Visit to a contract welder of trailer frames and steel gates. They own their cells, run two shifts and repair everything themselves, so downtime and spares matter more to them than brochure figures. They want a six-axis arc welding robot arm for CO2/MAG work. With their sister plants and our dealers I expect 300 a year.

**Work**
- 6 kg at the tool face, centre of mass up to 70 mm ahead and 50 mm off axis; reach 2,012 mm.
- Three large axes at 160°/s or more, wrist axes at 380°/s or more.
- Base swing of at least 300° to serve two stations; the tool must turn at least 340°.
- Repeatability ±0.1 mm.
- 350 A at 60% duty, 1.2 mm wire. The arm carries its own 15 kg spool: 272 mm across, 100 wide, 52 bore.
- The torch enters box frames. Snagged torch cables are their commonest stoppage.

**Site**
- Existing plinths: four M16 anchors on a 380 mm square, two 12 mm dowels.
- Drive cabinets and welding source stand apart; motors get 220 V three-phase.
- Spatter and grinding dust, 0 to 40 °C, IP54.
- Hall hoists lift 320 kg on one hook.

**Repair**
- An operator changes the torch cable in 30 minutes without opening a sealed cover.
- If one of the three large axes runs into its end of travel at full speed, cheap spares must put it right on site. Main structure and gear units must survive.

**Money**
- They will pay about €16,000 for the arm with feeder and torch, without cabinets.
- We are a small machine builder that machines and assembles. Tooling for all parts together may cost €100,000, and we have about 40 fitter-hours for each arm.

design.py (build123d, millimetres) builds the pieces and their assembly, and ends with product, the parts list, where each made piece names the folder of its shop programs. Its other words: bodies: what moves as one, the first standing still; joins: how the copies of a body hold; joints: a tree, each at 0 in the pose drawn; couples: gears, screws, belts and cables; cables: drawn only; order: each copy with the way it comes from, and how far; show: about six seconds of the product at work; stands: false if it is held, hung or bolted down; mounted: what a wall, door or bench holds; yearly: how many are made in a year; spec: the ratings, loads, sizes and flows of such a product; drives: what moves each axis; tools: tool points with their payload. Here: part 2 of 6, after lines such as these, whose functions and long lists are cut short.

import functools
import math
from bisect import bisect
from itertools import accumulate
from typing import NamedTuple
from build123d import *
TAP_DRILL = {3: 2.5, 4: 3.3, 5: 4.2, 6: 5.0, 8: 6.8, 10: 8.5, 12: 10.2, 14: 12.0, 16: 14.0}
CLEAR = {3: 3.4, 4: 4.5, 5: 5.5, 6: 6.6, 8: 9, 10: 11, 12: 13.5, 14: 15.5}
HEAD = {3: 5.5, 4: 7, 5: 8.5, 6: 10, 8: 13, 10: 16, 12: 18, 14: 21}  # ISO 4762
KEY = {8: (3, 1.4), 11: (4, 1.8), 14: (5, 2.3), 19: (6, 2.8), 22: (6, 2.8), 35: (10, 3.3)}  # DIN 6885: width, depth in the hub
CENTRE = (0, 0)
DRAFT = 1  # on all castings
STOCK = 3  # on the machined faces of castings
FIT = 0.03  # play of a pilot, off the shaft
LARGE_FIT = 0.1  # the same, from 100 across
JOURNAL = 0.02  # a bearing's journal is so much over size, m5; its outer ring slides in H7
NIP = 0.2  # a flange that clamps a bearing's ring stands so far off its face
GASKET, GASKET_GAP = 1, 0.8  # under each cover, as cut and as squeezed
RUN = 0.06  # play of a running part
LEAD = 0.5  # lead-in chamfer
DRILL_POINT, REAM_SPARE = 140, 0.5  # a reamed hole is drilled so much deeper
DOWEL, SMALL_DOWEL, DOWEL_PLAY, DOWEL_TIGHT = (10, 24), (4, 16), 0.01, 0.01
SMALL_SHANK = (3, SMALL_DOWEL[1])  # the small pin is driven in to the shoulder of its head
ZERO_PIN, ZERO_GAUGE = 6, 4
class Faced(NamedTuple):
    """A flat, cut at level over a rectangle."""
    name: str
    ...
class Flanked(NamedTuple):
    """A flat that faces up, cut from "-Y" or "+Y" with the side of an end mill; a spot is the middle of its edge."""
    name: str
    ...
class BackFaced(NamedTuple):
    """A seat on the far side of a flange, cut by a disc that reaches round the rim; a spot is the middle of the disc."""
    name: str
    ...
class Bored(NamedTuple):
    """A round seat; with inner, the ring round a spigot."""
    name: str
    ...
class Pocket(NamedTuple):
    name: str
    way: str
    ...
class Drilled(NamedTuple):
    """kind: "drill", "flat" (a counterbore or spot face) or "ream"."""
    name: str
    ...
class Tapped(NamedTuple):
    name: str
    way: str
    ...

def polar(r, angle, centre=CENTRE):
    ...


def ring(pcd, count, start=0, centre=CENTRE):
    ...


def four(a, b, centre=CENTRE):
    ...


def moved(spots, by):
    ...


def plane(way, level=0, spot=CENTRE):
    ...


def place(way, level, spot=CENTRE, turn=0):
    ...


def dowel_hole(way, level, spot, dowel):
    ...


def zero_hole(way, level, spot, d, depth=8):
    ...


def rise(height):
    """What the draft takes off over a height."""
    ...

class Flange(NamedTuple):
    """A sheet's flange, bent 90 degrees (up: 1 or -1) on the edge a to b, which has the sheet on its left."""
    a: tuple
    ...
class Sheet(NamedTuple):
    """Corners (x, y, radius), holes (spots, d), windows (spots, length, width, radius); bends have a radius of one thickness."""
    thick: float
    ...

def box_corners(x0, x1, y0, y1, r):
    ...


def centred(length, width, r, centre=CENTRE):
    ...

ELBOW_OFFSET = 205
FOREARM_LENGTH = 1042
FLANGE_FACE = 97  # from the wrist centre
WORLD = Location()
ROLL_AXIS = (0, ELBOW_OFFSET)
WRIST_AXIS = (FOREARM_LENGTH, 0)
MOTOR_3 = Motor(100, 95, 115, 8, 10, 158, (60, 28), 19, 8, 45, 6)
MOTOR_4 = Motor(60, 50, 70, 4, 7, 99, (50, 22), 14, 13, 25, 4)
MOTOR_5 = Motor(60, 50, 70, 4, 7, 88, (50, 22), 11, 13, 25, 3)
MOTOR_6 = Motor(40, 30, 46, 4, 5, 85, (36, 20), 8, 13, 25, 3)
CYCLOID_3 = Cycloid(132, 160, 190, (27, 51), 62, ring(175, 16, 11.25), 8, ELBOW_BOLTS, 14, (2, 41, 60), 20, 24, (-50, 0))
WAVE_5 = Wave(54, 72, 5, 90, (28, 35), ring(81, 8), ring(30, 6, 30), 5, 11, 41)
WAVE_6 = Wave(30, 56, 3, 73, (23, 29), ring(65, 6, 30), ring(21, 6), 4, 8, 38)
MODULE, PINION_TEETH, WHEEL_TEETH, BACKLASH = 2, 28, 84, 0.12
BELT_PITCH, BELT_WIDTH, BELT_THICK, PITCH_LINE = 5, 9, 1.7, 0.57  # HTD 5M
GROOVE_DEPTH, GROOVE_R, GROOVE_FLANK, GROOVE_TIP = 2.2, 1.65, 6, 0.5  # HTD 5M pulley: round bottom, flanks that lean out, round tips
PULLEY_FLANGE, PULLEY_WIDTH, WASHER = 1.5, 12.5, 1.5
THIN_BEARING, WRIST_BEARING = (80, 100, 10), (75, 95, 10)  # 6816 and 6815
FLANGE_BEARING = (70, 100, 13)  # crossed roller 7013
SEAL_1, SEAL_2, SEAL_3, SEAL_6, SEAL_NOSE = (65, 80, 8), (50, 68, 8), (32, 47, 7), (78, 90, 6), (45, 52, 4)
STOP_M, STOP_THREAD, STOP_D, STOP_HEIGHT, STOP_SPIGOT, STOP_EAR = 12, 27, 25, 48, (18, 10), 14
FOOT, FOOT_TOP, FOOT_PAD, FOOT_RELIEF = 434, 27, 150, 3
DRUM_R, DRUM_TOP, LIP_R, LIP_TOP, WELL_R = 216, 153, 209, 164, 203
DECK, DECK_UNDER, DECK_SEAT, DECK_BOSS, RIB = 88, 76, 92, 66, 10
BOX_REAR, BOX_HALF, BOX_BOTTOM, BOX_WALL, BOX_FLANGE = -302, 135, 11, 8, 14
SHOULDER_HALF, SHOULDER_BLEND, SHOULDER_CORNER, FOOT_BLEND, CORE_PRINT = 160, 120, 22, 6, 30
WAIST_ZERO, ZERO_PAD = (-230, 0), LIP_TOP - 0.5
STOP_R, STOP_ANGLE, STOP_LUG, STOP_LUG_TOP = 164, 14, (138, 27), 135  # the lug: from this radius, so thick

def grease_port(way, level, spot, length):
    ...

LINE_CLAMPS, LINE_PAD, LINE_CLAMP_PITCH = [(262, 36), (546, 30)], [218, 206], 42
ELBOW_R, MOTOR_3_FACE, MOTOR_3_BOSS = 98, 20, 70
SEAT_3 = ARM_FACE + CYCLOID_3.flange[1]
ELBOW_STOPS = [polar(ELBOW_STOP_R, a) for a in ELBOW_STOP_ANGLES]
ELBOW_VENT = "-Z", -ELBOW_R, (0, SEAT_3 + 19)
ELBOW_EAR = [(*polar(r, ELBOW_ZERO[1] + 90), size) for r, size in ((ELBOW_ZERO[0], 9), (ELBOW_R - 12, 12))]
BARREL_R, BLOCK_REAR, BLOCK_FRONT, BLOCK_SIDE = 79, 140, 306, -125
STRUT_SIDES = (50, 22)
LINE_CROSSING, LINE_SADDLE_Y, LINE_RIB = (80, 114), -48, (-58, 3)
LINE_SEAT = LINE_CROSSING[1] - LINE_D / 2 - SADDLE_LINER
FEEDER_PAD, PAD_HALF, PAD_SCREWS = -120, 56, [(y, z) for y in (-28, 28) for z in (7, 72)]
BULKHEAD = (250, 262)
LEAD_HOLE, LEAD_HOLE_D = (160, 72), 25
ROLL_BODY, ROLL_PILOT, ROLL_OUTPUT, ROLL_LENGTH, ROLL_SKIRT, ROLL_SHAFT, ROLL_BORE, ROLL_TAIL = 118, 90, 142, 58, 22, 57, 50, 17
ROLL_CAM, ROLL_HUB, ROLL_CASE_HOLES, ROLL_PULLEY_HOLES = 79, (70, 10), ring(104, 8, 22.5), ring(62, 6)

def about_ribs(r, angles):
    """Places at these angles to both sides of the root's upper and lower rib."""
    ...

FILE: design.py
# The screws at the root's two ends are staggered, so that a straight driver reaches each through a hole in the other end
ROOT_SCREW_R, ROOT_SCREW_ANGLES, DRIVER_HOLE = 66, ((20, 48), (34, 62)), 10
ROOT_SCREWS, NECK_SCREWS = (about_ribs(ROOT_SCREW_R, angles) for angles in ROOT_SCREW_ANGLES)
ROOT_DOWEL = (-ROOT_SCREW_R, 0)
ELBOW_JIG_CUTS = [*grease_port(*ELBOW_VENT, 20), zero_hole("+Y", BARREL_R, (272, ELBOW_OFFSET), ZERO_GAUGE),
                  Tapped("line clamp screws", "+Z", LINE_SEAT, [(LINE_CROSSING[0] + side * LINE_CLAMP_PITCH / 2, LINE_SADDLE_Y) for side in (-1, 1)], 5, 9),
                  Drilled("zero pin's way", "+Y", 5, [ELBOW_EAR[0][:2]], ZERO_PIN + 2, 46)]
MOTOR_4_Y, MOTOR_4_FACE, MOTOR_PLATE = -76, 218, 4
PLATE_4_SCREWS = four(18, 46)
SIDE_COVER_SCREWS = [(151, 24), (192, 70), (235, 70), (289, 16), (289, -25), (235, -80), (151, -24)]
REAR_COVER_SCREWS = [(-110, 66), (-110, -66), (-28, 68), (-28, -68), (53, 43), (53, -43)]
# The junction under the side cover: from and to x, from and to z, height; on its rear face the hose's gland and the plugs: z, height, diameter
ELBOW_BLOCK, ELBOW_JUNCTION_X, HOSE_GLAND = (247, 265, -58, 53, 40), sum(BULKHEAD) / 2, (-41, 12, 34)
ELBOW_JUNCTION_SCREWS = [(ELBOW_JUNCTION_X, z) for z in (-24, 34)]
MOTOR_PLUGS = {"J3 power": (-13, 11, 20), **{f"J{k} power": (8 + 18 * (k - 4), 11, 15) for k in (4, 5, 6)},
               **{name: (-19 + 13 * k, 31, 10) for k, name in enumerate(("gas", "J3 encoder", "feeder", "J4 encoder", "J5 encoder", "J6 encoder"))}}
ELBOW_EARTH = (ELBOW_JUNCTION_X, -65)
ELBOW_CUTS = [
    Bored("barrel face", "+X", BLOCK_FRONT + STOCK, [ROLL_AXIS], 2 * BARREL_R + 4, STOCK, inner=110),
    Bored("output room", "+X", BLOCK_FRONT, [ROLL_AXIS], ROLL_OUTPUT + 4, 24, LEAD),
    Bored("reducer face", "+X", BLOCK_FRONT - 24, [ROLL_AXIS], ROLL_BODY + 6, BLOCK_FRONT - 24 - BULKHEAD[1]),
    Bored("reducer pilot", "+X", BULKHEAD[1], [ROLL_AXIS], ROLL_PILOT, 14, LEAD),
    Drilled("reducer screws", "+X", BULKHEAD[1], moved(ROLL_CASE_HOLES, ROLL_AXIS), CLEAR[6], 14),
    Faced("side face", "-Y", BLOCK_SIDE, [(220, ELBOW_OFFSET + 20)], 220, 270),
    Bored("case face", "-Y", SEAT_3 - STOCK, [CENTRE], 2 * ELBOW_R + 4, STOCK, inner=146),
    Bored("case seat", "-Y", SEAT_3, [CENTRE], CYCLOID_3.body, 26, 1),
    Bored("seal seat", "-Y", SEAT_3 + 26, [CENTRE], SEAL_3[1], SEAL_3[2], LEAD),
    Bored("input gear bore", "-Y", SEAT_3 + 26 + SEAL_3[2], [CENTRE], SEAL_3[0] + 8, 6),
    Bored("stop face", "-Y", SEAT_3 - STOCK, ELBOW_STOPS, 40, STOCK),
    Bored("stop seat", "-Y", SEAT_3, ELBOW_STOPS, *STOP_SPIGOT, LEAD),
    Tapped("case screws", "-Y", SEAT_3, CYCLOID_3.case_holes, 8, 18),
    Tapped("stop screws", "-Y", SEAT_3 + STOP_SPIGOT[1], ELBOW_STOPS, STOP_M, STOP_THREAD),
    Flanked("line clamp pad", "-Y", LINE_RIB[0], [(LINE_CROSSING[0], LINE_SEAT)], LINE_CLAMP_PITCH + 24, LINE_RIB[1] - LINE_RIB[0] + 1),
    zero_hole("-Y", SEAT_3 - STOCK, ELBOW_EAR[0][:2], ZERO_PIN, 22),
    Tapped("earth screw", "-Y", BLOCK_SIDE, moved([ELBOW_EARTH], ROLL_AXIS), 5, 10),
    Tapped("cover and junction screws", "-Y", BLOCK_SIDE, moved(SIDE_COVER_SCREWS + ELBOW_JUNCTION_SCREWS, ROLL_AXIS), 4, 12),
    Bored("motor face", "+Y", MOTOR_3_FACE + STOCK, [CENTRE], 2 * MOTOR_3_BOSS + 4, STOCK, inner=78),
    Bored("motor pilot", "+Y", MOTOR_3_FACE, [CENTRE], MOTOR_3.pilot, 19, LEAD),
    Tapped("motor screws", "+Y", MOTOR_3_FACE, MOTOR_3.holes(), 8, 21),
    Drilled("lead hole", "+Y", STRUT_SIDES[1], [LEAD_HOLE], LEAD_HOLE_D, 11),
    Faced("feeder pad", "-X", FEEDER_PAD, [(0, 40)], 270, 130),
    Faced("rear face", "-X", BLOCK_REAR, [(-22, ELBOW_OFFSET + 14)], 350, 192),
    Drilled("screw seats", "-X", BULKHEAD[0] - 1, moved(ROLL_CASE_HOLES, ROLL_AXIS), 12, 1, "flat"),
    Drilled("motor posts", "-X", MOTOR_4_FACE + MOTOR_PLATE - 2, moved(PLATE_4_SCREWS, (MOTOR_4_Y, ELBOW_OFFSET)), 18, 2, "flat"),
    Tapped("motor plate screws", "-X", MOTOR_4_FACE + MOTOR_PLATE, moved(PLATE_4_SCREWS, (MOTOR_4_Y, ELBOW_OFFSET)), 5, 13),
    Tapped("rear cover screws", "-X", BLOCK_REAR, moved(REAR_COVER_SCREWS, ROLL_AXIS), 5, 13),
    Tapped("bracket screws", "-X", FEEDER_PAD, PAD_SCREWS, 6, 19),
]

# Covers lie on z = 0; a crown is a list of (height, inset)
COVER_WALL, COVER_STOCK, COVER_GRIP, COVER_BOSS, NOTCH_R = 4.5, 2, 6, 10.5, 6.3
SIDE_COVER = box_corners(142, 298, -89, 79, 44)
SIDE_CROWN = [(0, 0), (10, 0.5), (20, 4), (32, 11), (44, 20), (54, 29), (60, 37), (63, 47)]
SPOUT_MOUTH, SPOUT_ANGLE, SPOUT_LENGTH, SPOUT_WIDTH, SPOUT_HEIGHT, SPOUT_WALL = (145, -96), 44, 100, 50, 46, 5
SPOUT_FLARE = [(4, -1), (22, 1), (40, 5), (58, 11)]  # where it blends into the dome: along it, and so much wider and higher
HOSE_HEIGHT, HOSE_SEAL_AT, HOSE_SEAL_THICK, HOSE_SEAL_SQUEEZE = 19, 18, 10, 0.9
SIDE_GRIP, SIDE_NOTCHES = 12, [180, 90, 90, 0, 0, 270, 180]


def cover_screws(screws, m, grip):
    return [Drilled("screw holes", "-Z", 0, screws, CLEAR[m], grip + 0.5),
            Drilled("screw seats", "+Z", grip + COVER_STOCK, screws, HEAD[m] + 1.5, COVER_STOCK, "flat")]


SIDE_COVER_CUTS = [Faced("joint face", "-Z", 0, [(212, -18)], 330, 250), *cover_screws(SIDE_COVER_SCREWS, 4, SIDE_GRIP)]
REAR_COVER = [(0, 0, 79), (-97, 51, 28), (-97, -51, 28)]
REAR_CROWN = [(0, 0), (11, 0.3), (22, 0.8), (32, 2.5), (41, 6), (48, 11), (52, 17), (54, 25)]
REAR_GRIP, REAR_NOTCHES = 24, [131, -131, 90, -90, 39, -39]
# The torch cable has a way of its own from the rear cover to the fork: a smooth, wire-reinforced hose that turns with the forearm and passes end fittings up to 26 across.
# It runs in the cover's boss behind a lip seal, so that the cable is changed with every cover shut
TORCH_GUIDE_D, TORCH_GUIDE_BORE, REAR_BOSS = 32, 27, (66, 11)
SEAL_GUIDE = (TORCH_GUIDE_D, 42, 7)
BLANK_AT, BLANK_SIZE, BLANK_SCREWS = [(-7, 12), (-39, 12)], (20, 13), ring(56, 2, 90)  # the screws close the holes for a conduit's flange
REAR_COVER_CUTS = [
    Faced("joint face", "-Z", 0, [(-23, 0)], 350, 200),
    Bored("seal seat", "+Z", REAR_CROWN[-1][0], [CENTRE], *SEAL_GUIDE[1:], LEAD),
    Bored("guide bore", "+Z", REAR_CROWN[-1][0] - SEAL_GUIDE[2], [CENTRE], TORCH_GUIDE_D + 0.5, REAR_BOSS[1] - SEAL_GUIDE[2] + 1),
    Tapped("blanking screws", "+Z", REAR_CROWN[-1][0], BLANK_SCREWS, 4, 7),
    *cover_screws(REAR_COVER_SCREWS, 5, REAR_GRIP),
    Pocket("socket windows", "-X", BLOCK_SIDE, BLANK_AT, *BLANK_SIZE, 3.5, 7),
]


def motor_plate(motor, length, width, screws, m):
    """Slots along x tension the belt."""
    return Sheet(MOTOR_PLATE, centred(length, width, 10), [([CENTRE], motor.pilot + 0.2)], [(screws, CLEAR[m] + 4, CLEAR[m], CLEAR[m] / 2)])


def motor_plate_cuts(motor):
    return [Tapped("motor screws", "+Z", MOTOR_PLATE, motor.holes(), motor.m, MOTOR_PLATE + 1.5)]


def pulley_r(teeth):
    return teeth * BELT_PITCH / math.tau - PITCH_LINE


def pulley_profile(teeth, bore):
    r = pulley_r(teeth)
    return [(bore / 2, 0, 0.3), (math.ceil(r) + 2, 0), (math.ceil(r) + 2, PULLEY_FLANGE), (r, PULLEY_FLANGE), (r, PULLEY_WIDTH), (bore / 2, PULLEY_WIDTH, 0.3)]


def groove_side(teeth):
    """The +y side of the groove on +x: the centres of its bottom and tip, and the places where bottom, flank, tip and rim meet."""
    r, out, along = pulley_r(teeth), Vector(*polar(1, 90 + GROOVE_FLANK)), Vector(*polar(1, GROOVE_FLANK))
    bottom = Vector(r - GROOVE_DEPTH + GROOVE_R, 0)
    beside = bottom + out * (GROOVE_R + GROOVE_TIP)
    tip = beside + along * (math.sqrt((r - GROOVE_TIP) ** 2 - beside.dot(out) ** 2) - beside.dot(along))
    return bottom, tip, bottom + out * GROOVE_R, tip - out * GROOVE_TIP, tip.normalized() * r


# The leads that go on through J4 are gripped on an ear of the motor plate. From there they loop through the rear cover and lie along the torch cable's
# guide as far as the root's clamp: J4 twists 560 or more of each, 340 degrees a metre at most, in cable that is made for 360
ROLL_LEADS = {"earth": (4, 7), "J5 encoder": (5, 14), "J5 power": (6, 21), "J6 power": (5, 28), "J6 encoder": (5, 35)}  # diameter, height over the plate
ROLL_CLAMP_AT, ROLL_CLAMP_SIZE, ROLL_CLAMP_SCREWS = (35, 43), (14, 25, 41), [(0, -8), (0, 8)]
PLATE_4 = motor_plate(MOTOR_4, 66, 112, PLATE_4_SCREWS, 5)._replace(corners=[(-33, -56, 10), (33, -56, 10), (33, 20, 4), (42, 29, 4), (42, 56, 4), (-33, 56, 10)])
PLATE_4_CUTS = [*motor_plate_cuts(MOTOR_4), Tapped("lead clamp screws", "+Z", MOTOR_PLATE, moved(ROLL_CLAMP_SCREWS, ROLL_CLAMP_AT), 4, MOTOR_PLATE + 1.5)]
ROLL_PULLEY_CUTS = [Drilled("screw holes", "+Z", PULLEY_WIDTH, ROLL_PULLEY_HOLES, CLEAR[3], PULLEY_WIDTH + 0.2)]
ROLL_PULLEY_BORE = ROLL_BORE + 2

# Feeder, about the middle of its underside
FEEDER_AT, FEEDER_SIZE, FEEDER_BASE, FEEDER_HALF = (-85, 114), (215, 188), 27, 70
WIRE_LINE = ELBOW_OFFSET - FEEDER_AT[1]
FEEDER_SIDE_SCREWS, FEEDER_SCREWS = [(x, 7) for x in (-59, 3, 65)], [(x, y) for x in (-80, -56) for y in (-30, 30)]
LOUVRES, LOUVRE_SIZE = [(x, z) for x in (-59, 59) for z in (41, 62, 83, 133, 154)], (63, 9)
FEED_ROLLS, FEED_ROLL_D, GAS_NIPPLE = four(24, 15.6), 30, (-30, 38)
FEEDER_SOCKETS = [(30, 46), (60, 46)]  # the sockets for control and gas are on the far side
FEEDER_TERMINAL, SHROUD_D, SHROUD = (8, 10), 23, (89, 110, 14)  # the welding line plugs into an insulating shroud: from x, to x, so deep
FEEDER_BASE_SCREWS, FEEDER_LATCHES = [(-77, 20), (82, 20)], [(-1, 179), (1, 166)]
TRAY_HALF, TRAY_THICK, TRAY_ENDS = 56, 2, (-90, 88)
TRAY_EDGE = TRAY_HALF - TRAY_THICK
TRAY = Sheet(TRAY_THICK, box_corners(*TRAY_ENDS, -TRAY_EDGE, TRAY_EDGE, 0), [(FEEDER_SCREWS, CLEAR[5])], (),
             [Flange((TRAY_ENDS[0], -TRAY_EDGE), (TRAY_ENDS[1], -TRAY_EDGE), 1, 10.5), Flange((TRAY_ENDS[1], TRAY_EDGE), (TRAY_ENDS[0], TRAY_EDGE), 1, 10.5)])
TRAY_CUTS = [Drilled("side screws", way, side * (TRAY_HALF + TRAY_THICK), moved(FEEDER_SIDE_SCREWS, (0, TRAY_THICK)), CLEAR[4], TRAY_THICK + 0.5)
             for way, side in (("-Y", -1), ("+Y", 1))]
CHEEK_THICK = 4
CHEEK_FRONT, CHEEK_TOP, CHEEK_EDGE = FEEDER_PAD - 2 * CHEEK_THICK, FEEDER_AT[1] - TRAY_THICK - 2 * CHEEK_THICK, PAD_HALF - 2 * CHEEK_THICK
FEEDER_BRACKET = Sheet(CHEEK_THICK, [(-142, -7, 4), (CHEEK_FRONT, -7, 0), (CHEEK_FRONT, 90, 0), (-82, 94, 0), (-82, CHEEK_TOP, 0),
                                     (-202, CHEEK_TOP, 0), (-200, 61, 6)], (), (),
                       [Flange((-82, CHEEK_TOP), (-202, CHEEK_TOP), -1, 30,
                               [([(-82 - FEEDER_AT[0] - x, CHEEK_EDGE - y) for x, y in FEEDER_SCREWS if y > 0], CLEAR[5])]),
                        Flange((CHEEK_FRONT, -7), (CHEEK_FRONT, 84), -1, 32, [([(z + 7, CHEEK_EDGE - y) for y, z in PAD_SCREWS if y > 0], CLEAR[6])])])

# ---------------------------------------------------------------- forearm root; x along J4 from the elbow's offset
ROOT_R, ROOT_REAR, ROOT_FRONT, ROOT_SPIGOT = 78, (308, 338), (510, 524), (90, 4)
ROOT_SECTION = [(39, -41, 10), (39, 41, 10), (8, 62, 8), (7, 77, 4), (-7, 77, 4), (-8, 62, 8), (-39, 41, 10), (-39, -41, 10), (-8, -62, 8), (-7, -77, 4),
                (7, -77, 4), (8, -62, 8)]
ROOT_ROOM = [(33, -37, 8), (33, 37, 8), (0, 59, 12), (-33, 37, 8), (-33, -37, 8), (0, -59, 12)]
ROOT_BLENDS = (3, 5)  # into the rear and the front flange
ROOT_PAD, ROOT_PLATE_AT, ROOT_PLATE_SCREWS = 42, (418, 0), four(41, 30)
ROOT_PLATE_SIZE, ROOT_WINDOW = (147, 76, 37), (112, 42, 20)
ROOT_PLATE = Sheet(3, centred(*ROOT_PLATE_SIZE), [(ROOT_PLATE_SCREWS, CLEAR[4])])
ROOT_GASKET = ROOT_PLATE._replace(thick=GASKET, windows=[([CENTRE], *ROOT_WINDOW)])
ROOT_SEAT = BULKHEAD[1] + ROLL_LENGTH
# The rubber clamp in the front flange grips the torch cable's guide and, round it, the leads
ROOT_CLAMP, ROOT_BORE = (511, 523), 62
LEAD_ANGLES = {"J6 encoder": 25, "J6 power": 60, "J5 power": 95, "J5 encoder": 130, "earth": 165}
ROOT_LEADS = {name: polar(23.5, angle) for name, angle in LEAD_ANGLES.items()}
ROLL_TUBE_D, ROLL_TUBE_BORE, ROLL_TUBE_SEAT, ROLL_TUBE_LENGTH, PRESS = 49, 46, (52, 12), 100, 0.07
TUBE_BUSH = (6, 9, 5)  # on the tube's rear end: how far it goes on, how far it stands out, and the radius of its mouth
ROOT_WAY = ROLL_TUBE_BORE + 2
ROLL_TUBE = [(ROLL_TUBE_BORE / 2, 0, LEAD), (ROLL_TUBE_D / 2, 0, 0.3), (ROLL_TUBE_D / 2, ROLL_TUBE_LENGTH), ((ROLL_TUBE_SEAT[0] + PRESS) / 2, ROLL_TUBE_LENGTH),
             ((ROLL_TUBE_SEAT[0] + PRESS) / 2, ROLL_TUBE_LENGTH + ROLL_TUBE_SEAT[1], LEAD), (ROLL_TUBE_BORE / 2, ROLL_TUBE_LENGTH + ROLL_TUBE_SEAT[1], 1)]
# Each screw of the two flanges bears on a hardened washer on a machined seat: its 8 kN of preload are 145 MPa on the casting. The other flange is in a drill's
# way, so a disc cuts the seats from outside the rim, a little aside to spare the ribs
ROOT_SCREW_SEATS, SEAT_CUTTER, SEAT_CUTTER_R, SEAT_CUTTER_ASIDE = (ROOT_REAR[1] - 2, ROOT_FRONT[0] + 2), (50, 6), 85, 3.5
ROOT_CUTS = [
    *[BackFaced("screw seats", way, level, about_ribs(SEAT_CUTTER_R, [a + SEAT_CUTTER_ASIDE for a in angles]), *SEAT_CUTTER)
      for way, level, angles in zip(("-X", "+X"), ROOT_SCREW_SEATS, ROOT_SCREW_ANGLES)],
    *[cut for way, side in (("-Y", -1), ("+Y", 1)) for cut in (
        Faced("plate face", way, side * ROOT_PAD, [ROOT_PLATE_AT], 154, 200, 50),
        Tapped("plate screws", way, side * ROOT_PAD, moved(ROOT_PLATE_SCREWS, ROOT_PLATE_AT), 4, 11))],
    Faced("rear face", "-X", ROOT_REAR[0], [CENTRE], 300, 170),
    Bored("reducer seat", "-X", ROOT_REAR[0], [CENTRE], ROLL_OUTPUT, ROOT_SEAT - ROOT_REAR[0], LEAD),
    Bored("tube seat", "-X", ROOT_SEAT, [CENTRE], *ROLL_TUBE_SEAT, 0.3),
    Bored("cable way", "-X", ROOT_SEAT + ROLL_TUBE_SEAT[1], [CENTRE], ROOT_WAY, 7),
    Drilled("rear screws and driver holes", "-X", ROOT_SEAT, ROOT_SCREWS + NECK_SCREWS, CLEAR[5], 18.2),
    dowel_hole("-X", ROOT_SEAT, ROOT_DOWEL, SMALL_SHANK),
    zero_hole("+Y", ROOT_R, (329, 0), ZERO_GAUGE),
    Faced("spigot end", "+X", ROOT_FRONT[1] + ROOT_SPIGOT[1], [CENTRE], 300, 170),
    Bored("spigot", "+X", ROOT_FRONT[1] + ROOT_SPIGOT[1], [CENTRE], 2 * ROOT_R + 6, ROOT_SPIGOT[1], LEAD, ROOT_SPIGOT[0] - FIT),
    Drilled("front screws", "+X", ROOT_FRONT[1], NECK_SCREWS, CLEAR[5], 14.2),
    Drilled("driver holes", "+X", ROOT_FRONT[1], ROOT_SCREWS, DRIVER_HOLE, 14.2),
    dowel_hole("+X", ROOT_FRONT[1], ROOT_DOWEL, SMALL_SHANK),
]

# ---------------------------------------------------------------- forearm
# Outlines are circles (x, z, radius) in order, joined by tangents; a negative radius is hollow
NOSE_R, CHEEK_IN, CHEEK_OUT, POCKET_FLOOR, SEAT_Y, RIM = 58, 58, 80, 72, 70, 10
FOREARM = [(553, 7, 23), (590, 24, 40), (706, -147, -160), (*WRIST_AXIS, NOSE_R), (687, -268, 400), (586, 76, 56)]
HUMP_WALL, HUMP_END = 7, 746
CHEEK_POCKET = [(805, 53.5, 40), (945, 21.5, 40)]
THROAT = [(0, ROOT_FRONT[1] - STOCK), (ROOT_R, ROOT_FRONT[1] - STOCK), (ROOT_R, 543, -6), (44, 576, -120), (10, 626), (0, 626)]
THROAT_RECESS, THROAT_RECESS_DEPTH = box_corners(530, 539, -59, -34, 3), 2
FORK_START, CABLE_PORT, CABLE_PORT_D = 753, (0, 39), 38
TORCH_GUIDE_WAY, TORCH_GUIDE_BEND = [(83, 0), (552, 0), (684, CABLE_PORT[1]), (FORK_START + 5, CABLE_PORT[1])], 190
NUBS = [(868, 96, 9), (764, 5, 10)]
FOREARM_SCREWS = [(540, 92), (653, 125), (796, 110), (907, 84), (1009, 60), polar(52.5, -16, WRIST_AXIS), (987, -40), (875, -14),
                  (736, 17), (614, -2), (537, 22)]
FOREARM_NOTCHES = [160, 90, 77, 77, 77, -16, -103, -103, -100, -70, 180]
BELT_5, BELT_6 = (445, 170), (345, 167)  # centre distance and direction, for belts of 990 and 815
MOTOR_5_AT, MOTOR_6_AT = polar(*BELT_5, WRIST_AXIS), polar(*BELT_6, WRIST_AXIS)
PLATE_5_SCREWS, PLATE_6_SCREWS = four(41, 22), four(12, 31)
PLATE_5, PLATE_6 = motor_plate(MOTOR_5, 100, 64, PLATE_5_SCREWS, 4), motor_plate(MOTOR_6, 46, 76, PLATE_6_SCREWS, 4)
MOTOR_WINDOWS = [centred(66, 80, 6, (MOTOR_5_AT[0], MOTOR_5_AT[1] - 6)), centred(60, 47, 6, (MOTOR_6_AT[0] - 6, MOTOR_6_AT[1]))]
FOREARM_EARTH, FOREARM_EARTH_SEAT = (645, 60), POCKET_FLOOR - 2
NOSE_SEAT_D = 97  # in both cheeks
FOREARM_CUTS = [
    *[cut for way, side in (("-Y", -1), ("+Y", 1)) for cut in (
        Faced("cover face", way, side * CHEEK_OUT, [(815, 55)], 650, 310),
        Bored("flange seat", way, side * CHEEK_OUT, [WRIST_AXIS], NOSE_SEAT_D, CHEEK_OUT - SEAT_Y),
        Tapped("cover screws", way, side * CHEEK_OUT, FOREARM_SCREWS, 4, 10))],
    Bored("bearing seat", "-Y", -SEAT_Y, [WRIST_AXIS], WRIST_BEARING[1], 13, LEAD),
    Pocket("motor seat", "-Y", -POCKET_FLOOR, [MOTOR_6_AT], 52, 80, 10, POCKET_FLOOR - SEAT_Y),
    Tapped("motor plate screws", "-Y", -SEAT_Y, moved(PLATE_6_SCREWS, MOTOR_6_AT), 4, 13.5),
    Drilled("earth seat", "-Y", -POCKET_FLOOR, [FOREARM_EARTH], 20, POCKET_FLOOR - FOREARM_EARTH_SEAT, "flat"),
    Tapped("earth screw", "-Y", -FOREARM_EARTH_SEAT, [FOREARM_EARTH], 5, 13),
    Bored("reducer seat", "+Y", SEAT_Y, [WRIST_AXIS], WAVE_5.body, 13, LEAD),
    Pocket("motor seat", "+Y", POCKET_FLOOR, [MOTOR_5_AT], 105, 67, 11, POCKET_FLOOR - SEAT_Y),
    Tapped("reducer and motor plate screws", "+Y", SEAT_Y, moved(WAVE_5.case_holes, WRIST_AXIS) + moved(PLATE_5_SCREWS, MOTOR_5_AT), 4, 13.5),
    Faced("rear face", "-X", ROOT_FRONT[1], [CENTRE], 300, 170),
    Bored("spigot seat", "-X", ROOT_FRONT[1], [CENTRE], ROOT_SPIGOT[0], ROOT_SPIGOT[1] + 1, LEAD),
    Tapped("root screws", "-X", ROOT_FRONT[1], NECK_SCREWS, 5, 13),
    dowel_hole("-X", ROOT_FRONT[1], ROOT_DOWEL, SMALL_DOWEL),
]
FOREARM_JIG_CUTS = [zero_hole("+Z", NOSE_R + 2, (FOREARM_LENGTH, 65), ZERO_GAUGE, 9)]
FOREARM_CROWN = [(0, 1), (5, 1.6), (10, 3), (15, 5.8), (20, 10.5), (24, 17), (27, 26), (28.5, 38)]

def forearm_cover_cuts(side):
    return [Faced("joint face", "-Z", 0, [(815, side * 60)], 650, 300), *cover_screws([(x, side * z) for x, z in FOREARM_SCREWS], 4, COVER_GRIP)]


# ---------------------------------------------------------------- wrist; x along J6 from the wrist centre
WRIST_HALF, EAR_R, CHANNEL_HALF, CHANNEL_FLOOR, HEAD_D, CAP_SEAT, CAP_FACE = 56, 55, 23, 21, 132, 84, 95
GEAR_ROOM_D, GEAR_ROOM_FLOOR, BEARING_SEAT, FLANGE_BORE, PLUG_D = 82, 28, 64, 40, 40
TOE_ROOM_D, TOE_ROOM_END = 74, 33  # the wheel's room narrows with its cone, and leaves a wall toward the J5 reducer
OUTPUT_5, OUTPUT_5_SCREWS, OUTPUT_6 = SEAT_Y - WAVE_5.flange[0], 31, 45
EAR_PAD = [(-3, 56, 6), (-3, 40, 12), (36, 38, 12)]
WRIST_PLUG_M, WRIST_PLUG_AT = 8, (60, 0)  # the gear room's filler and, opposite, its vent
CAP_SCREWS = [polar(58, up + a) for up in (90, 270) for a in (-45, 0, 45)]
# The carrier of the J6 reducer is screwed into the near ear, so that the wrist body alone holds both mitre gears and no flexing of the fork reaches their mesh
CARRIER_SEAT, CARRIER_FLANGE, CARRIER_SCREWS, PINION_ROOM_D = 49, (94, 5), ring(88, 6, 30), 80
WRIST_CUTS = [
    Faced("near side", "-Y", -WRIST_HALF, [(15, 0)], 290, 150),
    Bored("carrier seat", "-Y", -WRIST_HALF, [CENTRE], CARRIER_FLANGE[0], WRIST_HALF - CARRIER_SEAT, LEAD),
    Bored("pinion room", "-Y", -CARRIER_SEAT, [CENTRE], PINION_ROOM_D, CARRIER_SEAT - GEAR_ROOM_FLOOR),
    Tapped("carrier screws", "-Y", -CARRIER_SEAT, CARRIER_SCREWS, 3, 8.5),
    Bored("plug seat", "-Y", -GEAR_ROOM_FLOOR, [CENTRE], PLUG_D, 6, LEAD),
    Drilled("output screw seats", "-Y", CHANNEL_HALF, WAVE_5.output_holes, 9.5, OUTPUT_5_SCREWS - CHANNEL_HALF, "flat"),
    Faced("far side", "+Y", WRIST_HALF, [(15, 0)], 290, 150),
    Bored("reducer room", "+Y", WRIST_HALF, [CENTRE], WAVE_5.body + 4, WRIST_HALF - OUTPUT_5 - 3.5),
    Bored("output seat", "+Y", OUTPUT_5 + 3.5, [CENTRE], WAVE_5.output, 3.5, LEAD),
    Drilled("output screws", "+Y", OUTPUT_5, WAVE_5.output_holes, CLEAR[5], OUTPUT_5 - OUTPUT_5_SCREWS + 0.5),
    Faced("cap face", "+X", CAP_SEAT, [CENTRE], 260, 150),
    Bored("roller bearing seat", "+X", CAP_SEAT, [CENTRE], FLANGE_BEARING[1], CAP_SEAT - BEARING_SEAT, LEAD),
    Bored("ring relief", "+X", BEARING_SEAT, [CENTRE], 91, 2),
    Bored("wheel room", "+X", BEARING_SEAT - 2, [CENTRE], GEAR_ROOM_D, BEARING_SEAT - 2 - TOE_ROOM_END),
    Bored("toe room", "+X", TOE_ROOM_END, [CENTRE], TOE_ROOM_D, TOE_ROOM_END - GEAR_ROOM_FLOOR + 1),
    Bored("seal seat", "+X", GEAR_ROOM_FLOOR - 1, [CENTRE], SEAL_NOSE[1], SEAL_NOSE[2], 0.3),
    Bored("cable bore", "+X", GEAR_ROOM_FLOOR - 1 - SEAL_NOSE[2], [CENTRE], SEAL_NOSE[0] + 0.6, 3),
    Tapped("cap screws", "+X", CAP_SEAT, CAP_SCREWS, 4, 11),
]
WRIST_JIG_CUTS = [
    *[cut for way, side in (("+Z", 1), ("-Z", -1)) for cut in (
        Drilled("grease way", way, side * HEAD_D / 2, [WRIST_PLUG_AT], 3, (HEAD_D - GEAR_ROOM_D) / 2 + 1),
        Tapped("grease plug", way, side * HEAD_D / 2, [WRIST_PLUG_AT], WRIST_PLUG_M, 11.5))],
    zero_hole("+Z", 62, (0, 48), ZERO_GAUGE),
]
BEARING_END = BEARING_SEAT + FLANGE_BEARING[2]
CAP_SEAL = 86
WRIST_CAP = [(46, BEARING_END, LEAD), ((FLANGE_BEARING[1] - LARGE_FIT) / 2, BEARING_END, LEAD), ((FLANGE_BEARING[1] - LARGE_FIT) / 2, CAP_SEAT + NIP),
             (HEAD_D / 2, CAP_SEAT + NIP, 0.3), (HEAD_D / 2, CAP_FACE, 1),
             (40, CAP_FACE, LEAD), (40, CAP_SEAL + SEAL_6[2]), (SEAL_6[1] / 2, CAP_SEAL + SEAL_6[2]), (SEAL_6[1] / 2, CAP_SEAL - 1, LEAD), (46, CAP_SEAL - 1)]
WRIST_CAP_CUTS = [
    Pocket("flats", "+Z", CAP_FACE, [(0, side * (WRIST_HALF + 9)) for side in (-1, 1)], 96, 18, 7, CAP_FACE - CAP_SEAT + 0.5),
    Drilled("screw seats", "+Z", CAP_FACE, [(z, y) for y, z in CAP_SCREWS], 8, 5, "flat"),
    Drilled("screw holes", "+Z", CAP_FACE - 5, [(z, y) for y, z in CAP_SCREWS], CLEAR[4], 6.2),
    zero_hole("+Z", CAP_FACE, (0, 51), ZERO_GAUGE, 5),  # the gauge's other end fits the tool dowel
]
HUB_END, MITRE_SCREWS, TOOL_SCREWS, TOOL_DOWEL, TOOL_PILOT = 61, ring(60, 6, 30), ring(56, 6), (-34, 0), (44, 3)
TOOL_FLANGE = [(FLANGE_BORE / 2, HUB_END + NIP, LEAD), (FLANGE_BEARING[0] / 2, HUB_END + NIP, LEAD), (FLANGE_BEARING[0] / 2, BEARING_END),
               (SEAL_6[0] / 2, BEARING_END, LEAD), (SEAL_6[0] / 2, FLANGE_FACE, 1),
               (TOOL_PILOT[0] / 2, FLANGE_FACE, LEAD), (TOOL_PILOT[0] / 2, FLANGE_FACE - TOOL_PILOT[1]), (FLANGE_BORE / 2, FLANGE_FACE - TOOL_PILOT[1], LEAD)]
MITRE_SCREW_SEAT = 87
TOOL_FLANGE_CUTS = [
    Drilled("screw seats", "+Z", FLANGE_FACE, MITRE_SCREWS, 8, FLANGE_FACE - MITRE_SCREW_SEAT, "flat"),
    Drilled("screw holes", "+Z", MITRE_SCREW_SEAT, MITRE_SCREWS, CLEAR[4], MITRE_SCREW_SEAT - HUB_END + 0.2),
    Tapped("tool screws", "+Z", FLANGE_FACE, TOOL_SCREWS, 4, 12),
    Drilled("dowel hole", "+Z", FLANGE_FACE, [TOOL_DOWEL], 4, 8, "ream"),
]
CARRIER_END = OUTPUT_6 + WAVE_6.flange[0]
# The J5 reducer alone locates the wrist along its axis; the near bearing is pressed on the carrier's journal and floats in the cheek.
# The carrier is of steel, like the bearing, so that the press is the same cold and warm
CARRIER_JOURNAL_R, CARRIER_SHOULDER_R, CARRIER_TOP = (WRIST_BEARING[0] + JOURNAL) / 2, 40, CARRIER_SEAT + CARRIER_FLANGE[1]
CARRIER = [(WAVE_6.body / 2, CARRIER_SEAT, LEAD), ((CARRIER_FLANGE[0] - RUN) / 2, CARRIER_SEAT, LEAD), ((CARRIER_FLANGE[0] - RUN) / 2, CARRIER_TOP, 0.3),
           (CARRIER_SHOULDER_R, CARRIER_TOP), (CARRIER_SHOULDER_R, CHEEK_IN, 0.3), (CARRIER_JOURNAL_R, CHEEK_IN), (CARRIER_JOURNAL_R, CARRIER_END, LEAD),
           (WAVE_6.body / 2, CARRIER_END, LEAD)]
CARRIER_CUTS = [
    Drilled("screw holes", "+Z", CARRIER_TOP, CARRIER_SCREWS, CLEAR[3], CARRIER_FLANGE[1] + 0.2),
    Tapped("reducer screws", "+Z", CARRIER_END, WAVE_6.case_holes, 4, 12),
]
PULLEY_Y = SEAT_Y + MOTOR_5.shoulder
MITRE_WEB, MITRE_SHIM = 36, 0.5  # the shim behind the pinion is picked, 0.3 to 0.8 thick, to keep the pair at its 0.03 of backlash

# ---------------------------------------------------------------- torch, along J6 from the wrist centre
MOUNT_D, MOUNT, CLAMP, CLAMP_R, TORCH_SHANK = 75, (101, 127), (192, 225), 22, 30
MOUNT_SEAT, CLAMP_SCREW, CLAMP_EAR, CLAMP_SEAT = 119.5, (208, 22.5), 9, 7
BUSH_D, BUSH_COLLAR = 6, 1.5  # bushes and a glass-fibre dowel keep the bracket from the flange's metal
MOUNT_PILOT, TORCH_KEY = (42, 3), (5, 4)  # the insulator's spigot centres the bracket, and a key on the torch's shoulder clocks the neck
INSULATOR = [(17, FLANGE_FACE - TOOL_PILOT[1] + 0.5, LEAD), ((TOOL_PILOT[0] - RUN) / 2, FLANGE_FACE - TOOL_PILOT[1] + 0.5, LEAD),
             ((TOOL_PILOT[0] - RUN) / 2, FLANGE_FACE), (MOUNT_D / 2, FLANGE_FACE, 0.3),
             (MOUNT_D / 2, MOUNT[0], 0.3), ((MOUNT_PILOT[0] - RUN) / 2, MOUNT[0]), ((MOUNT_PILOT[0] - RUN) / 2, MOUNT[0] + MOUNT_PILOT[1], LEAD),
             (17, MOUNT[0] + MOUNT_PILOT[1], LEAD)]
INSULATOR_CUTS = [Drilled("screw holes", "+Z", MOUNT[0], TOOL_SCREWS, CLEAR[4], 4.2), Drilled("dowel hole", "+Z", MOUNT[0], [TOOL_DOWEL], 4.1, 4.2)]
TORCH_ARM = [(112, -30, 3), (112, -38, 3), (122, -48, 5), (208, -48, 5), (226, -22, 3), (222, -12, 3), (195, -12, 3), (195, -30, 4)]
TORCH_BRACKET_CUTS = [
    Faced("rear face", "-X", MOUNT[0], [CENTRE], 200, 90, 50),
    Bored("insulator pilot", "-X", MOUNT[0], [CENTRE], MOUNT_PILOT[0], MOUNT_PILOT[1] + 0.5, LEAD),
    Bored("cable bore", "-X", MOUNT[0] + MOUNT_PILOT[1], [CENTRE], 34, 25),
    Drilled("screw holes", "-X", MOUNT[0], TOOL_SCREWS, BUSH_D, 21),
    Drilled("dowel hole", "-X", MOUNT[0], [TOOL_DOWEL], 4, 6, "ream"),
    Bored("clamp face", "+X", CLAMP[1] + STOCK, [CENTRE], 2 * CLAMP_R + 2, STOCK),
    Bored("clamp bore", "+X", CLAMP[1], [CENTRE], TORCH_SHANK, 35, LEAD),
    Pocket("key notch", "+X", CLAMP[1], [(0, -18)], TORCH_KEY[0], 14, TORCH_KEY[0] / 2, TORCH_KEY[1] + 0.5),
    Drilled("screw seats", "+X", MOUNT[1] + 1, TOOL_SCREWS, 9, MOUNT[1] + 1 - MOUNT_SEAT, "flat"),
    Drilled("clamp screw seat", "-Y", -CLAMP_EAR - 6, [CLAMP_SCREW], 10, CLAMP_EAR + 6 - CLAMP_SEAT, "flat"),
    Tapped("clamp screw", "-Y", -CLAMP_SEAT, [CLAMP_SCREW], 5, 18),
    Drilled("clamp screw clearance", "-Y", -CLAMP_SEAT, [CLAMP_SCREW], CLEAR[5], 6),
    Pocket("slit", "+Z", 30, [(sum(CLAMP) / 2, 0)], 48, 4, 2, 17),
]
NECK_D, NECK_BEND_AT, NECK_ANGLE, NECK_RADIUS, NECK_TAIL, NOZZLE_D, NOZZLE_LENGTH = 16, 386, 22.5, 80, 62, 20, 86
TORCH_CABLE_D, WIRE_D, CONDUIT_D = 18, 1.2, 8


# ================================================================ sketches and solids that the pieces share
def corner_points(corners):
    """For each corner (x, y, size): where it begins, its middle (None if sharp) and where it ends. A size is a radius."""
    out = []
    for k, (x, y, r) in enumerate(corners):
        here = Vector(x, y)
        back, on = ((Vector(*corners[i % len(corners)][:2]) - here).normalized() for i in (k - 1, k + 1))
        half = math.radians(back.get_angle(on)) / 2
        middle = here + (back + on).normalized() * (r / math.sin(half) - r) if r else None
        out.append((here + back * (r / math.tan(half)), middle, here + on * (r / math.tan(half))))
    return out


def closed(turns):
    edges = []
    for (start, middle, end), (following, _, _) in zip(turns, turns[1:] + turns[:1]):
        if middle is not None:
            edges.append(Edge.make_three_point_arc(start, middle, end))
        if (following - end).length > 1e-6:
            edges.append(Edge.make_line(end, following))
    return Wire(edges)


def polygon(corners, on=Plane.XY):
    """A sketch through corners (x, y, radius), anticlockwise."""
    return on * Face(closed(corner_points(corners)))


def circles(corners):
    """The circles of a polygon's rounded corners."""
    out = []
    for (x, y, r), (start, middle, end) in zip(corners, corner_points(corners)):
        centre = middle + (middle - Vector(x, y)).normalized() * r
        out.append((centre.X, centre.Y, math.copysign(r, (middle - start).cross(end - middle).Z)))
    return out


def outline(rounds, on=Plane.XY, inset=0.0, least=3):
    """A sketch round circles (x, y, radius), anticlockwise, set in by inset; no corner gets tighter than least."""
    if len(rounds) == 1:
        return on * Face(Wire.make_circle(rounds[0][2] - inset, Plane(origin=rounds[0][:2])))
    normals = [math.degrees(math.atan2(b[1] - a[1], b[0] - a[0]) - math.acos((a[2] - b[2]) / math.dist(a[:2], b[:2])))
               for a, b in zip(rounds, rounds[1:] + rounds[:1])]
    turns = []
    for k, (x, y, r) in enumerate(rounds):
        start = normals[k - 1]
        turn = (normals[k] - start) % 360 if r > 0 else -((start - normals[k]) % 360)
        size = max(r - inset, min(least, r)) if r > 0 else r - inset
        centre = polar((r - inset - size) / math.cos(math.radians(turn / 2)), start + turn / 2, (x, y))
        turns.append(tuple(Vector(*polar(size, start + turn * f, centre)) for f in (0, 0.5, 1)))
    return on * Face(closed(turns))


def cut_corners(profile):
    """The points of a turned profile (r, z) or (r, z, chamfer)."""
    out = []
    for k, (r, z, *size) in enumerate(profile):
        here = Vector(r, z)
        ways = [(Vector(*profile[i % len(profile)][:2]) - here).normalized() for i in (k - 1, k + 1)]
        out += [(here + way * size[0], 0) for way in ways] if size and size[0] > 0 else [(here, -size[0] if size else 0)]
    return [(p.X, p.Y, radius) for p, radius in out]


def half_section(profile):
    """The sketch to revolve about z; a third number is a chamfer or, if negative, a fillet."""
    return polygon(cut_corners(profile), Plane.XZ)


def round_body(profile, at=WORLD):
    return at * Solid.revolve(half_section(profile), 360, Axis.Z)


def rod(d, start, end, spot=CENTRE, way="+Z"):
    return Solid.make_cylinder(d / 2, end - start, plane(way, start, spot))


def block(x0, x1, y0, y1, z0, z1):
    return Solid.make_box(x1 - x0, y1 - y0, z1 - z0, Plane(origin=(x0, y0, z0)))


def hexagon(across, on=Plane.XY):
    return polygon([(*p, 0) for p in ring(across / math.cos(math.pi / 6), 6)], on)


def drafted(rounds, way, start, end, edge=0, inset=0.0):
    """A prism along an axis that narrows by the draft from start to end, where its edge may be rounded."""
    on = plane("-Y" if way == "Y" else "+" + way, start)
    solid = Solid.extrude_taper(outline(rounds, inset=inset), (0, 0, abs(end - start)), DRAFT)
    if edge:
        solid = solid.fillet(edge, solid.faces().sort_by(Axis.Z)[-1].edges())
    return on * (solid if (end > start) != (way == "Y") else solid.mirror(Plane.XY))


def both_ways(rounds, way, low, parting, high, edge=0, inset=0.0):
    return drafted(rounds, way, parting, low, edge, inset).fuse(drafted(rounds, way, parting, high, edge, inset))


def cove(rounds, r, on=Plane.XY):
    """The blend of radius r between a floor and a wall that stands on it with this outline; it runs out a little inside both."""
    path = outline(rounds).outer_wire()
    start, sunk = path.position_at(0), r / 16
    out = path.tangent_at(0).cross(Vector(0, 0, 1))
    corner = lambda away, up: start + out * (away - sunk) + Vector(0, 0, up - sunk)
    arc = Edge.make_three_point_arc(corner(r, 0), corner(*polar(r, 225, (r, r))), corner(0, r))
    return on * Solid.sweep(Face(Wire([arc, Edge.make_line(corner(0, r), corner(0, 0)), Edge.make_line(corner(0, 0), corner(r, 0))])), path)


def drawn_ends(solid, start, end):
    """The solid between two x, its ends leaning in by the draft to both sides of y = 0."""
    reach = 400
    wedge = polygon([(start, 0, 0), (start + rise(reach), -reach, 0), (end - rise(reach), -reach, 0), (end, 0, 0), (end - rise(reach), reach, 0),
                     (start + rise(reach), reach, 0)], Plane.XY.offset(-reach))
    return solid & Solid.extrude(wedge, (0, 0, 2 * reach))


def barrel(d, start, end, spot=CENTRE):
    return drawn_ends(rod(d, start - 1, end + 1, spot, "+X"), start, end)


def crowned(rounds, crown, wall=0.0):
    """The sections of a cover's dome, from its stock below z = 0 to its top; with wall, those of the room inside."""
    top = crown[-1][0]
    rows = [(z * (top - wall) / top, inset + wall * (1 - 0.5 * z / top)) for z, inset in crown]
    rows[0] = (-COVER_STOCK - bool(wall), rows[0][1] - 0.3)
    return [outline(rounds, Plane.XY.offset(z), inset) for z, inset in rows]


def limb_section(x, y0, y1, z0, z1, n, mid, slope):
    """A link's outline across x: y0 to y1 wide at height mid, z0 to z1 high; n is 2 for an ellipse and 6 for nearly square."""
    y, half, edges = (y0 + y1) / 2, (y1 - y0) / 2, []
    for high, power in zip((z1 - mid, z0 - mid), n):
        lean = min(slope * abs(high), 0.6 * half)
        turns = [k * math.pi / 400 for k in range(401)]
        lift = [abs(math.sin(t)) ** (2 / power) if 0 < k < 400 else 0 for k, t in enumerate(turns)]
        fine = [Vector(x, y + (half - lean * r) * math.copysign(abs(math.cos(t)) ** (2 / power), math.cos(t)), mid + high * r) for t, r in zip(turns, lift)]
        run = [0, *accumulate((b - a).length for a, b in zip(fine, fine[1:]))]
        spots = [(bisect(run, s := run[-1] * k / 12) - 1, s) for k in range(1, 12)]
        points = [fine[0], *(fine[i] + (fine[i + 1] - fine[i]) * ((s - run[i]) / (run[i + 1] - run[i])) for i, s in spots), fine[-1]]
        ways = [Vector(0, -lean, way * high).normalized() * (run[-1] / 12) for way in (1, -1)]
        edges.append(Edge.make_spline(points, ways, parameters=list(range(13)), scale=False))
    return Wire(edges)


def hub_end(row, depth):
    """Rows that close a link's end as a round hub."""
    x, y0, y1, z0, z1, n, mid = row
    y, out = (y0 + y1) / 2, []
    for f in (0.12, 0.2, 0.3, 0.4, 0.5, 0.6, 0.7, 0.8, 0.87, 0.93, 0.97, 0.99, 1):
        high = 1 - (1 - f) ** 4 * 1.3
        out.append((x + depth * (1 - math.sqrt(1 - f * f)), y + (y0 - y) * f, y + (y1 - y) * f, mid + (z0 - mid) * high, mid + (z1 - mid) * high, n, mid))
    return out


def even(rows):
    """Rows at even steps, on curves that pass through the given ones without overshoot."""
    flat = [(*r[:5], *r[5], r[6]) for r in rows]
    steps = [math.hypot(b[0] - a[0], max(abs(v - u) for u, v in zip(a[1:5], b[1:5]))) for a, b in zip(flat, flat[1:])]
    rates = [[(v - u) / h for u, v in zip(a, b)] for a, b, h in zip(flat, flat[1:], steps)]
    slopes = [rates[0], *([2 * p * q / (p + q) if p * q > 0 else 0 for p, q in zip(a, b)] for a, b in zip(rates, rates[1:])), rates[-1]]
    out, count = [], min(max(round(sum(steps) / 20), 16), 48)
    for i in range(count):
        s, k = i * sum(steps) / (count - 1), 0
        while k < len(steps) - 1 and s > steps[k]:
            s, k = s - steps[k], k + 1
        t, h = s / steps[k], steps[k]
        r = [(1 + 2 * t) * (1 - t) ** 2 * a + t * (1 - t) ** 2 * h * p + t * t * (3 - 2 * t) * b + t * t * (t - 1) * h * q
             for a, b, p, q in zip(flat[k], flat[k + 1], slopes[k], slopes[k + 1])]
        out.append((*r[:5], (r[5], r[6]), r[7]))
    return out


def limb(rows, on, wall=0.0, hubs=None):
    """A smooth solid through rows; with wall, the room inside it; hubs: the radii of its round ends."""
    rows = [(r[0], r[1] + wall, r[2] - wall, r[3] + wall, r[4] - wall, *r[5:]) for r in rows]
    if hubs:
        rows = hub_end(rows[0], hubs[0]) + rows[1:-1] + hub_end(rows[-1], -hubs[1])[::-1]
    rows = even(rows)
    near = [(rows[max(k - 1, 0)], rows[min(k + 1, len(rows) - 1)]) for k in range(len(rows))]
    steep = [min(math.hypot(1, max(abs(b[1] - a[1]), abs(b[2] - a[2])) / (b[0] - a[0])), 4) for a, b in near]
    return Solid.make_loft([on * limb_section(*r, rise(1.5) * s) for r, s in zip(rows, steep)])


def removed(cut):
    """What a feature takes away, about its spot."""
    tip = lambda d: d / 2 / math.tan(math.radians(DRILL_POINT / 2))
    if isinstance(cut, Faced):
        return Solid.extrude(polygon(centred(cut.length, cut.width, cut.cutter / 2)), (0, 0, STOCK + 1))
    if isinstance(cut, Pocket):
        return Solid.extrude(polygon(centred(cut.length, cut.width, cut.radius), Plane.XY.offset(-cut.depth)), (0, 0, cut.depth + 1))
    if isinstance(cut, Flanked):
        return block(-cut.length / 2, cut.length / 2, *sorted((0, cut.up * (STOCK + 2))), -cut.depth, 1)
    if isinstance(cut, BackFaced):
        return rod(cut.d, -cut.width, 0)
    if isinstance(cut, Tapped):
        r, core = cut.m / 2, TAP_DRILL[cut.m] / 2
        return round_body([(0, 1), (0, -cut.drill_depth - tip(2 * core)), (core, -cut.drill_depth), (core, -cut.depth), (r, -cut.depth), (r, 1)])
    r = cut.d / 2
    if isinstance(cut, Drilled):
        if cut.kind == "ream":
            drilled = cut.depth + REAM_SPARE
            return round_body([(0, 1), (0, -drilled - tip(cut.d - 0.2)), (r - 0.1, -drilled), (r - 0.1, -cut.depth), (r, -cut.depth), (r, 1)])
        return round_body([(0, 1), (0, -cut.depth - (cut.kind == "drill") * tip(cut.d)), (r, -cut.depth), (r, 1)])
    c, inner = cut.lead, cut.inner / 2
    if inner:
        return round_body([*([(inner - c - 1, 1), (inner, -c)] if c else [(inner, 1)]), (inner, -cut.depth), (r, -cut.depth), (r, 1)])
    return round_body([(0, 1), (0, -cut.depth), (r, -cut.depth), *([(r, -c), (r + c, 0), (r + c, 1)] if c else [(r, 1)])])


def machine(cuts, frame=WORLD):
    """Takes the features out of the part that is being built; slanted ones have a frame of their own."""
    add([frame * place(cut.way, cut.level, spot) * tool for cut in cuts for tool in [removed(cut)] for spot in cut.spots], mode=Mode.SUBTRACT)


def keyway(d, start, end, play=0.0):
    width, depth = KEY[d]
    return block(0, d / 2 + depth - 4 * play, -width / 2 + play / 2, width / 2 - play / 2, start, end)


def pierced(face, holes, windows=()):
    tools = [outline([(*spot, d / 2)]) for spots, d in holes for spot in spots]
    tools += [polygon(centred(length, width, r, spot)) for spots, length, width, r in windows for spot in spots]
    return face.cut(*tools).faces()[0] if tools else face


def flange_sketch(flange):
    """x along the bend from a, y beyond the bend."""
    width = math.dist(flange.a, flange.b)
    return pierced(polygon([(0, 0, 0), (width, 0, 0), (width, flange.length, 4), (0, flange.length, 4)]), flange.holes)


def sheet_piece(sheet, cuts=(), mirrored=False):
    t = sheet.thick
    with BuildPart() as piece:
        extrude(pierced(polygon(sheet.corners), sheet.holes, sheet.windows), t, dir=(0, 0, 1))
        for flange in sheet.flanges:
            a, b = Vector(*flange.a), Vector(*flange.b)
            along, up = (b - a).normalized(), Vector(0, 0, flange.up)
            out = along.cross(Vector(0, 0, 1))
            hinge = a + Vector(0, 0, t / 2) + up * 1.5 * t
            revolve(Face(Wire.make_polygon([a, b, b + Vector(0, 0, t), a + Vector(0, 0, t)])), Axis(hinge, out.cross(up)), 90)
            extrude(Plane(hinge + out * t, along, along.cross(up)) * flange_sketch(flange), t, dir=out)
        if cuts:
            machine(cuts)
        if mirrored:
            mirror(about=Plane.XZ, mode=Mode.REPLACE)
    return piece.part


def disc_sketch(d, holes=()):
    return pierced(outline([(0, 0, d / 2)]), holes)


def flat_piece(sketch, thick):
    with BuildPart() as piece:
        extrude(sketch, thick, dir=(0, 0, 1))
    return piece.part


def turned_piece(profile, cuts=()):
    with BuildPart() as piece:
        revolve(half_section(profile), Axis.Z)
        if cuts:
            machine(cuts)
    return piece.part


def cast_piece(skin, room, cuts, slanted=()):
    """The casting less its cores, then machined; slanted: frames, each with its features."""
    with BuildPart() as piece:
        add(skin)
        if room:
            add(room, mode=Mode.SUBTRACT)
        machine(cuts)
        for frame, features in slanted:
            machine(features, frame)
    return piece.part


def tooth_gap(teeth, backlash=BACKLASH):
    """The gap between two involute teeth of 20 degrees, on +x, as far as just past the tips."""
    pitch_r = MODULE * teeth / 2
    base, root = pitch_r * math.cos(math.radians(20)), pitch_r - 1.25 * MODULE
    involute = lambda r: math.sqrt(max(r * r / base ** 2 - 1, 0)) - math.acos(min(base / r, 1))
    half = lambda r: math.degrees((math.pi * MODULE / 2 + backlash) / 2 / pitch_r - involute(pitch_r) + involute(r))
    radii = [root + MODULE * f for f in (0.3, 0.8, 1.25, 1.8, 2.35)]
    left, right = ([Vector(*polar(r, side * half(r))) for r in radii] for side in (1, -1))
    beyond = Vector(pitch_r + 1.5 * MODULE, 0)
    return Face(Wire([Edge.make_three_point_arc(left[0], (root, 0), right[0]), Edge.make_spline(right), Edge.make_line(right[-1], beyond),
                      Edge.make_line(beyond, left[-1]), Edge.make_spline(left[::-1])]))


def tooth_gaps(teeth, start, end):
    gap = Solid.extrude(Plane.XY.offset(start) * tooth_gap(teeth), (0, 0, end - start))
    return [Rot(0, 0, (k + 0.5) * 360 / teeth) * gap for k in range(teeth)]


# ================================================================ base
BLEND_Y = SHOULDER_HALF + SHOULDER_BLEND
BLEND_X = -math.sqrt((DRUM_R + SHOULDER_BLEND) ** 2 - BLEND_Y ** 2)
DRUM_OUTLINE = [(0, 0, DRUM_R), (BLEND_X, BLEND_Y + 0.3, -SHOULDER_BLEND),
                *((1 + SHOULDER_CORNER - FOOT / 2, side * (SHOULDER_HALF - SHOULDER_CORNER), SHOULDER_CORNER) for side in (1, -1)),
                (BLEND_X, -BLEND_Y - 0.3, -SHOULDER_BLEND)]


def shoulder_blend(side):
    """The hollow between the side of the rear shoulder and the drum."""
    x, y = BLEND_X, BLEND_Y
    web = polygon([(x, side * y, 0), (x, side * y / 2, 0), (x / 2, side * y / 2, 0)][::side], Plane.XY.offset(FOOT_TOP - 1))
    return Solid.extrude(web, (0, 0, DRUM_TOP - FOOT_TOP - 3)) - drafted([(x, side * y, SHOULDER_BLEND + 0.3 + rise(DRUM_TOP - FOOT_TOP))], "Z", DRUM_TOP, 0)


@functools.cache
def base_skin():
    """With its machining stock; the rear box runs on past its face as the core's print."""
    with BuildPart() as skin:
        add(drafted(circles(centred(FOOT, FOOT, 25)), "Z", FOOT_TOP, FOOT_RELIEF))
        add([drafted(circles(centred(FOOT_PAD, FOOT_PAD, 24, spot)), "Z", FOOT_RELIEF, -STOCK, inset=1) for spot in four(*[(FOOT - FOOT_PAD) / 2] * 2)])
        revolve(half_section([(0, FOOT_TOP), (DRUM_R, FOOT_TOP), (DRUM_R - rise(DRUM_TOP - FOOT_TOP), DRUM_TOP, -2), (LIP_R + 0.3, DRUM_TOP),
                              (LIP_R, LIP_TOP), (0, LIP_TOP)]), Axis.Z)
        add(both_ways(circles(box_corners(BOX_REAR - CORE_PRINT, -120, -BOX_HALF, BOX_HALF, 6)), "Z", BOX_BOTTOM, FOOT_TOP, DRUM_TOP, 3))
        add(drafted(circles(box_corners(-FOOT / 2 + 1, -100, -SHOULDER_HALF, SHOULDER_HALF, SHOULDER_CORNER)), "Z", FOOT_TOP, DRUM_TOP - 1, 3))
        add(drafted(circles(box_corners(-248, -180, -20, 20, 8)), "Z", DRUM_TOP - 4, ZERO_PAD))
        add([shoulder_blend(side) for side in (-1, 1)])
        add(cove(DRUM_OUTLINE, FOOT_BLEND, Plane.XY.offset(FOOT_TOP)) & drafted(circles(centred(FOOT, FOOT, 25)), "Z", FOOT_TOP - 1, DRUM_TOP, inset=0.2))
        pad = DECK_SEAT + 4 + STOCK
        revolve(half_section([(0, pad), (98, pad), (99, DECK, -4), (WELL_R - rise(LIP_TOP - DECK), DECK, -6), (WELL_R, LIP_TOP + 1), (0, LIP_TOP + 1)]),
                Axis.Z, mode=Mode.SUBTRACT)
        add(Rot(0, 0, STOP_ANGLE) * drafted(circles(box_corners(STOP_LUG[0], WELL_R + 7, -STOP_LUG[1] / 2, STOP_LUG[1] / 2, 4)), "Z", DECK - 1, STOP_LUG_TOP, 2))
    return skin.part
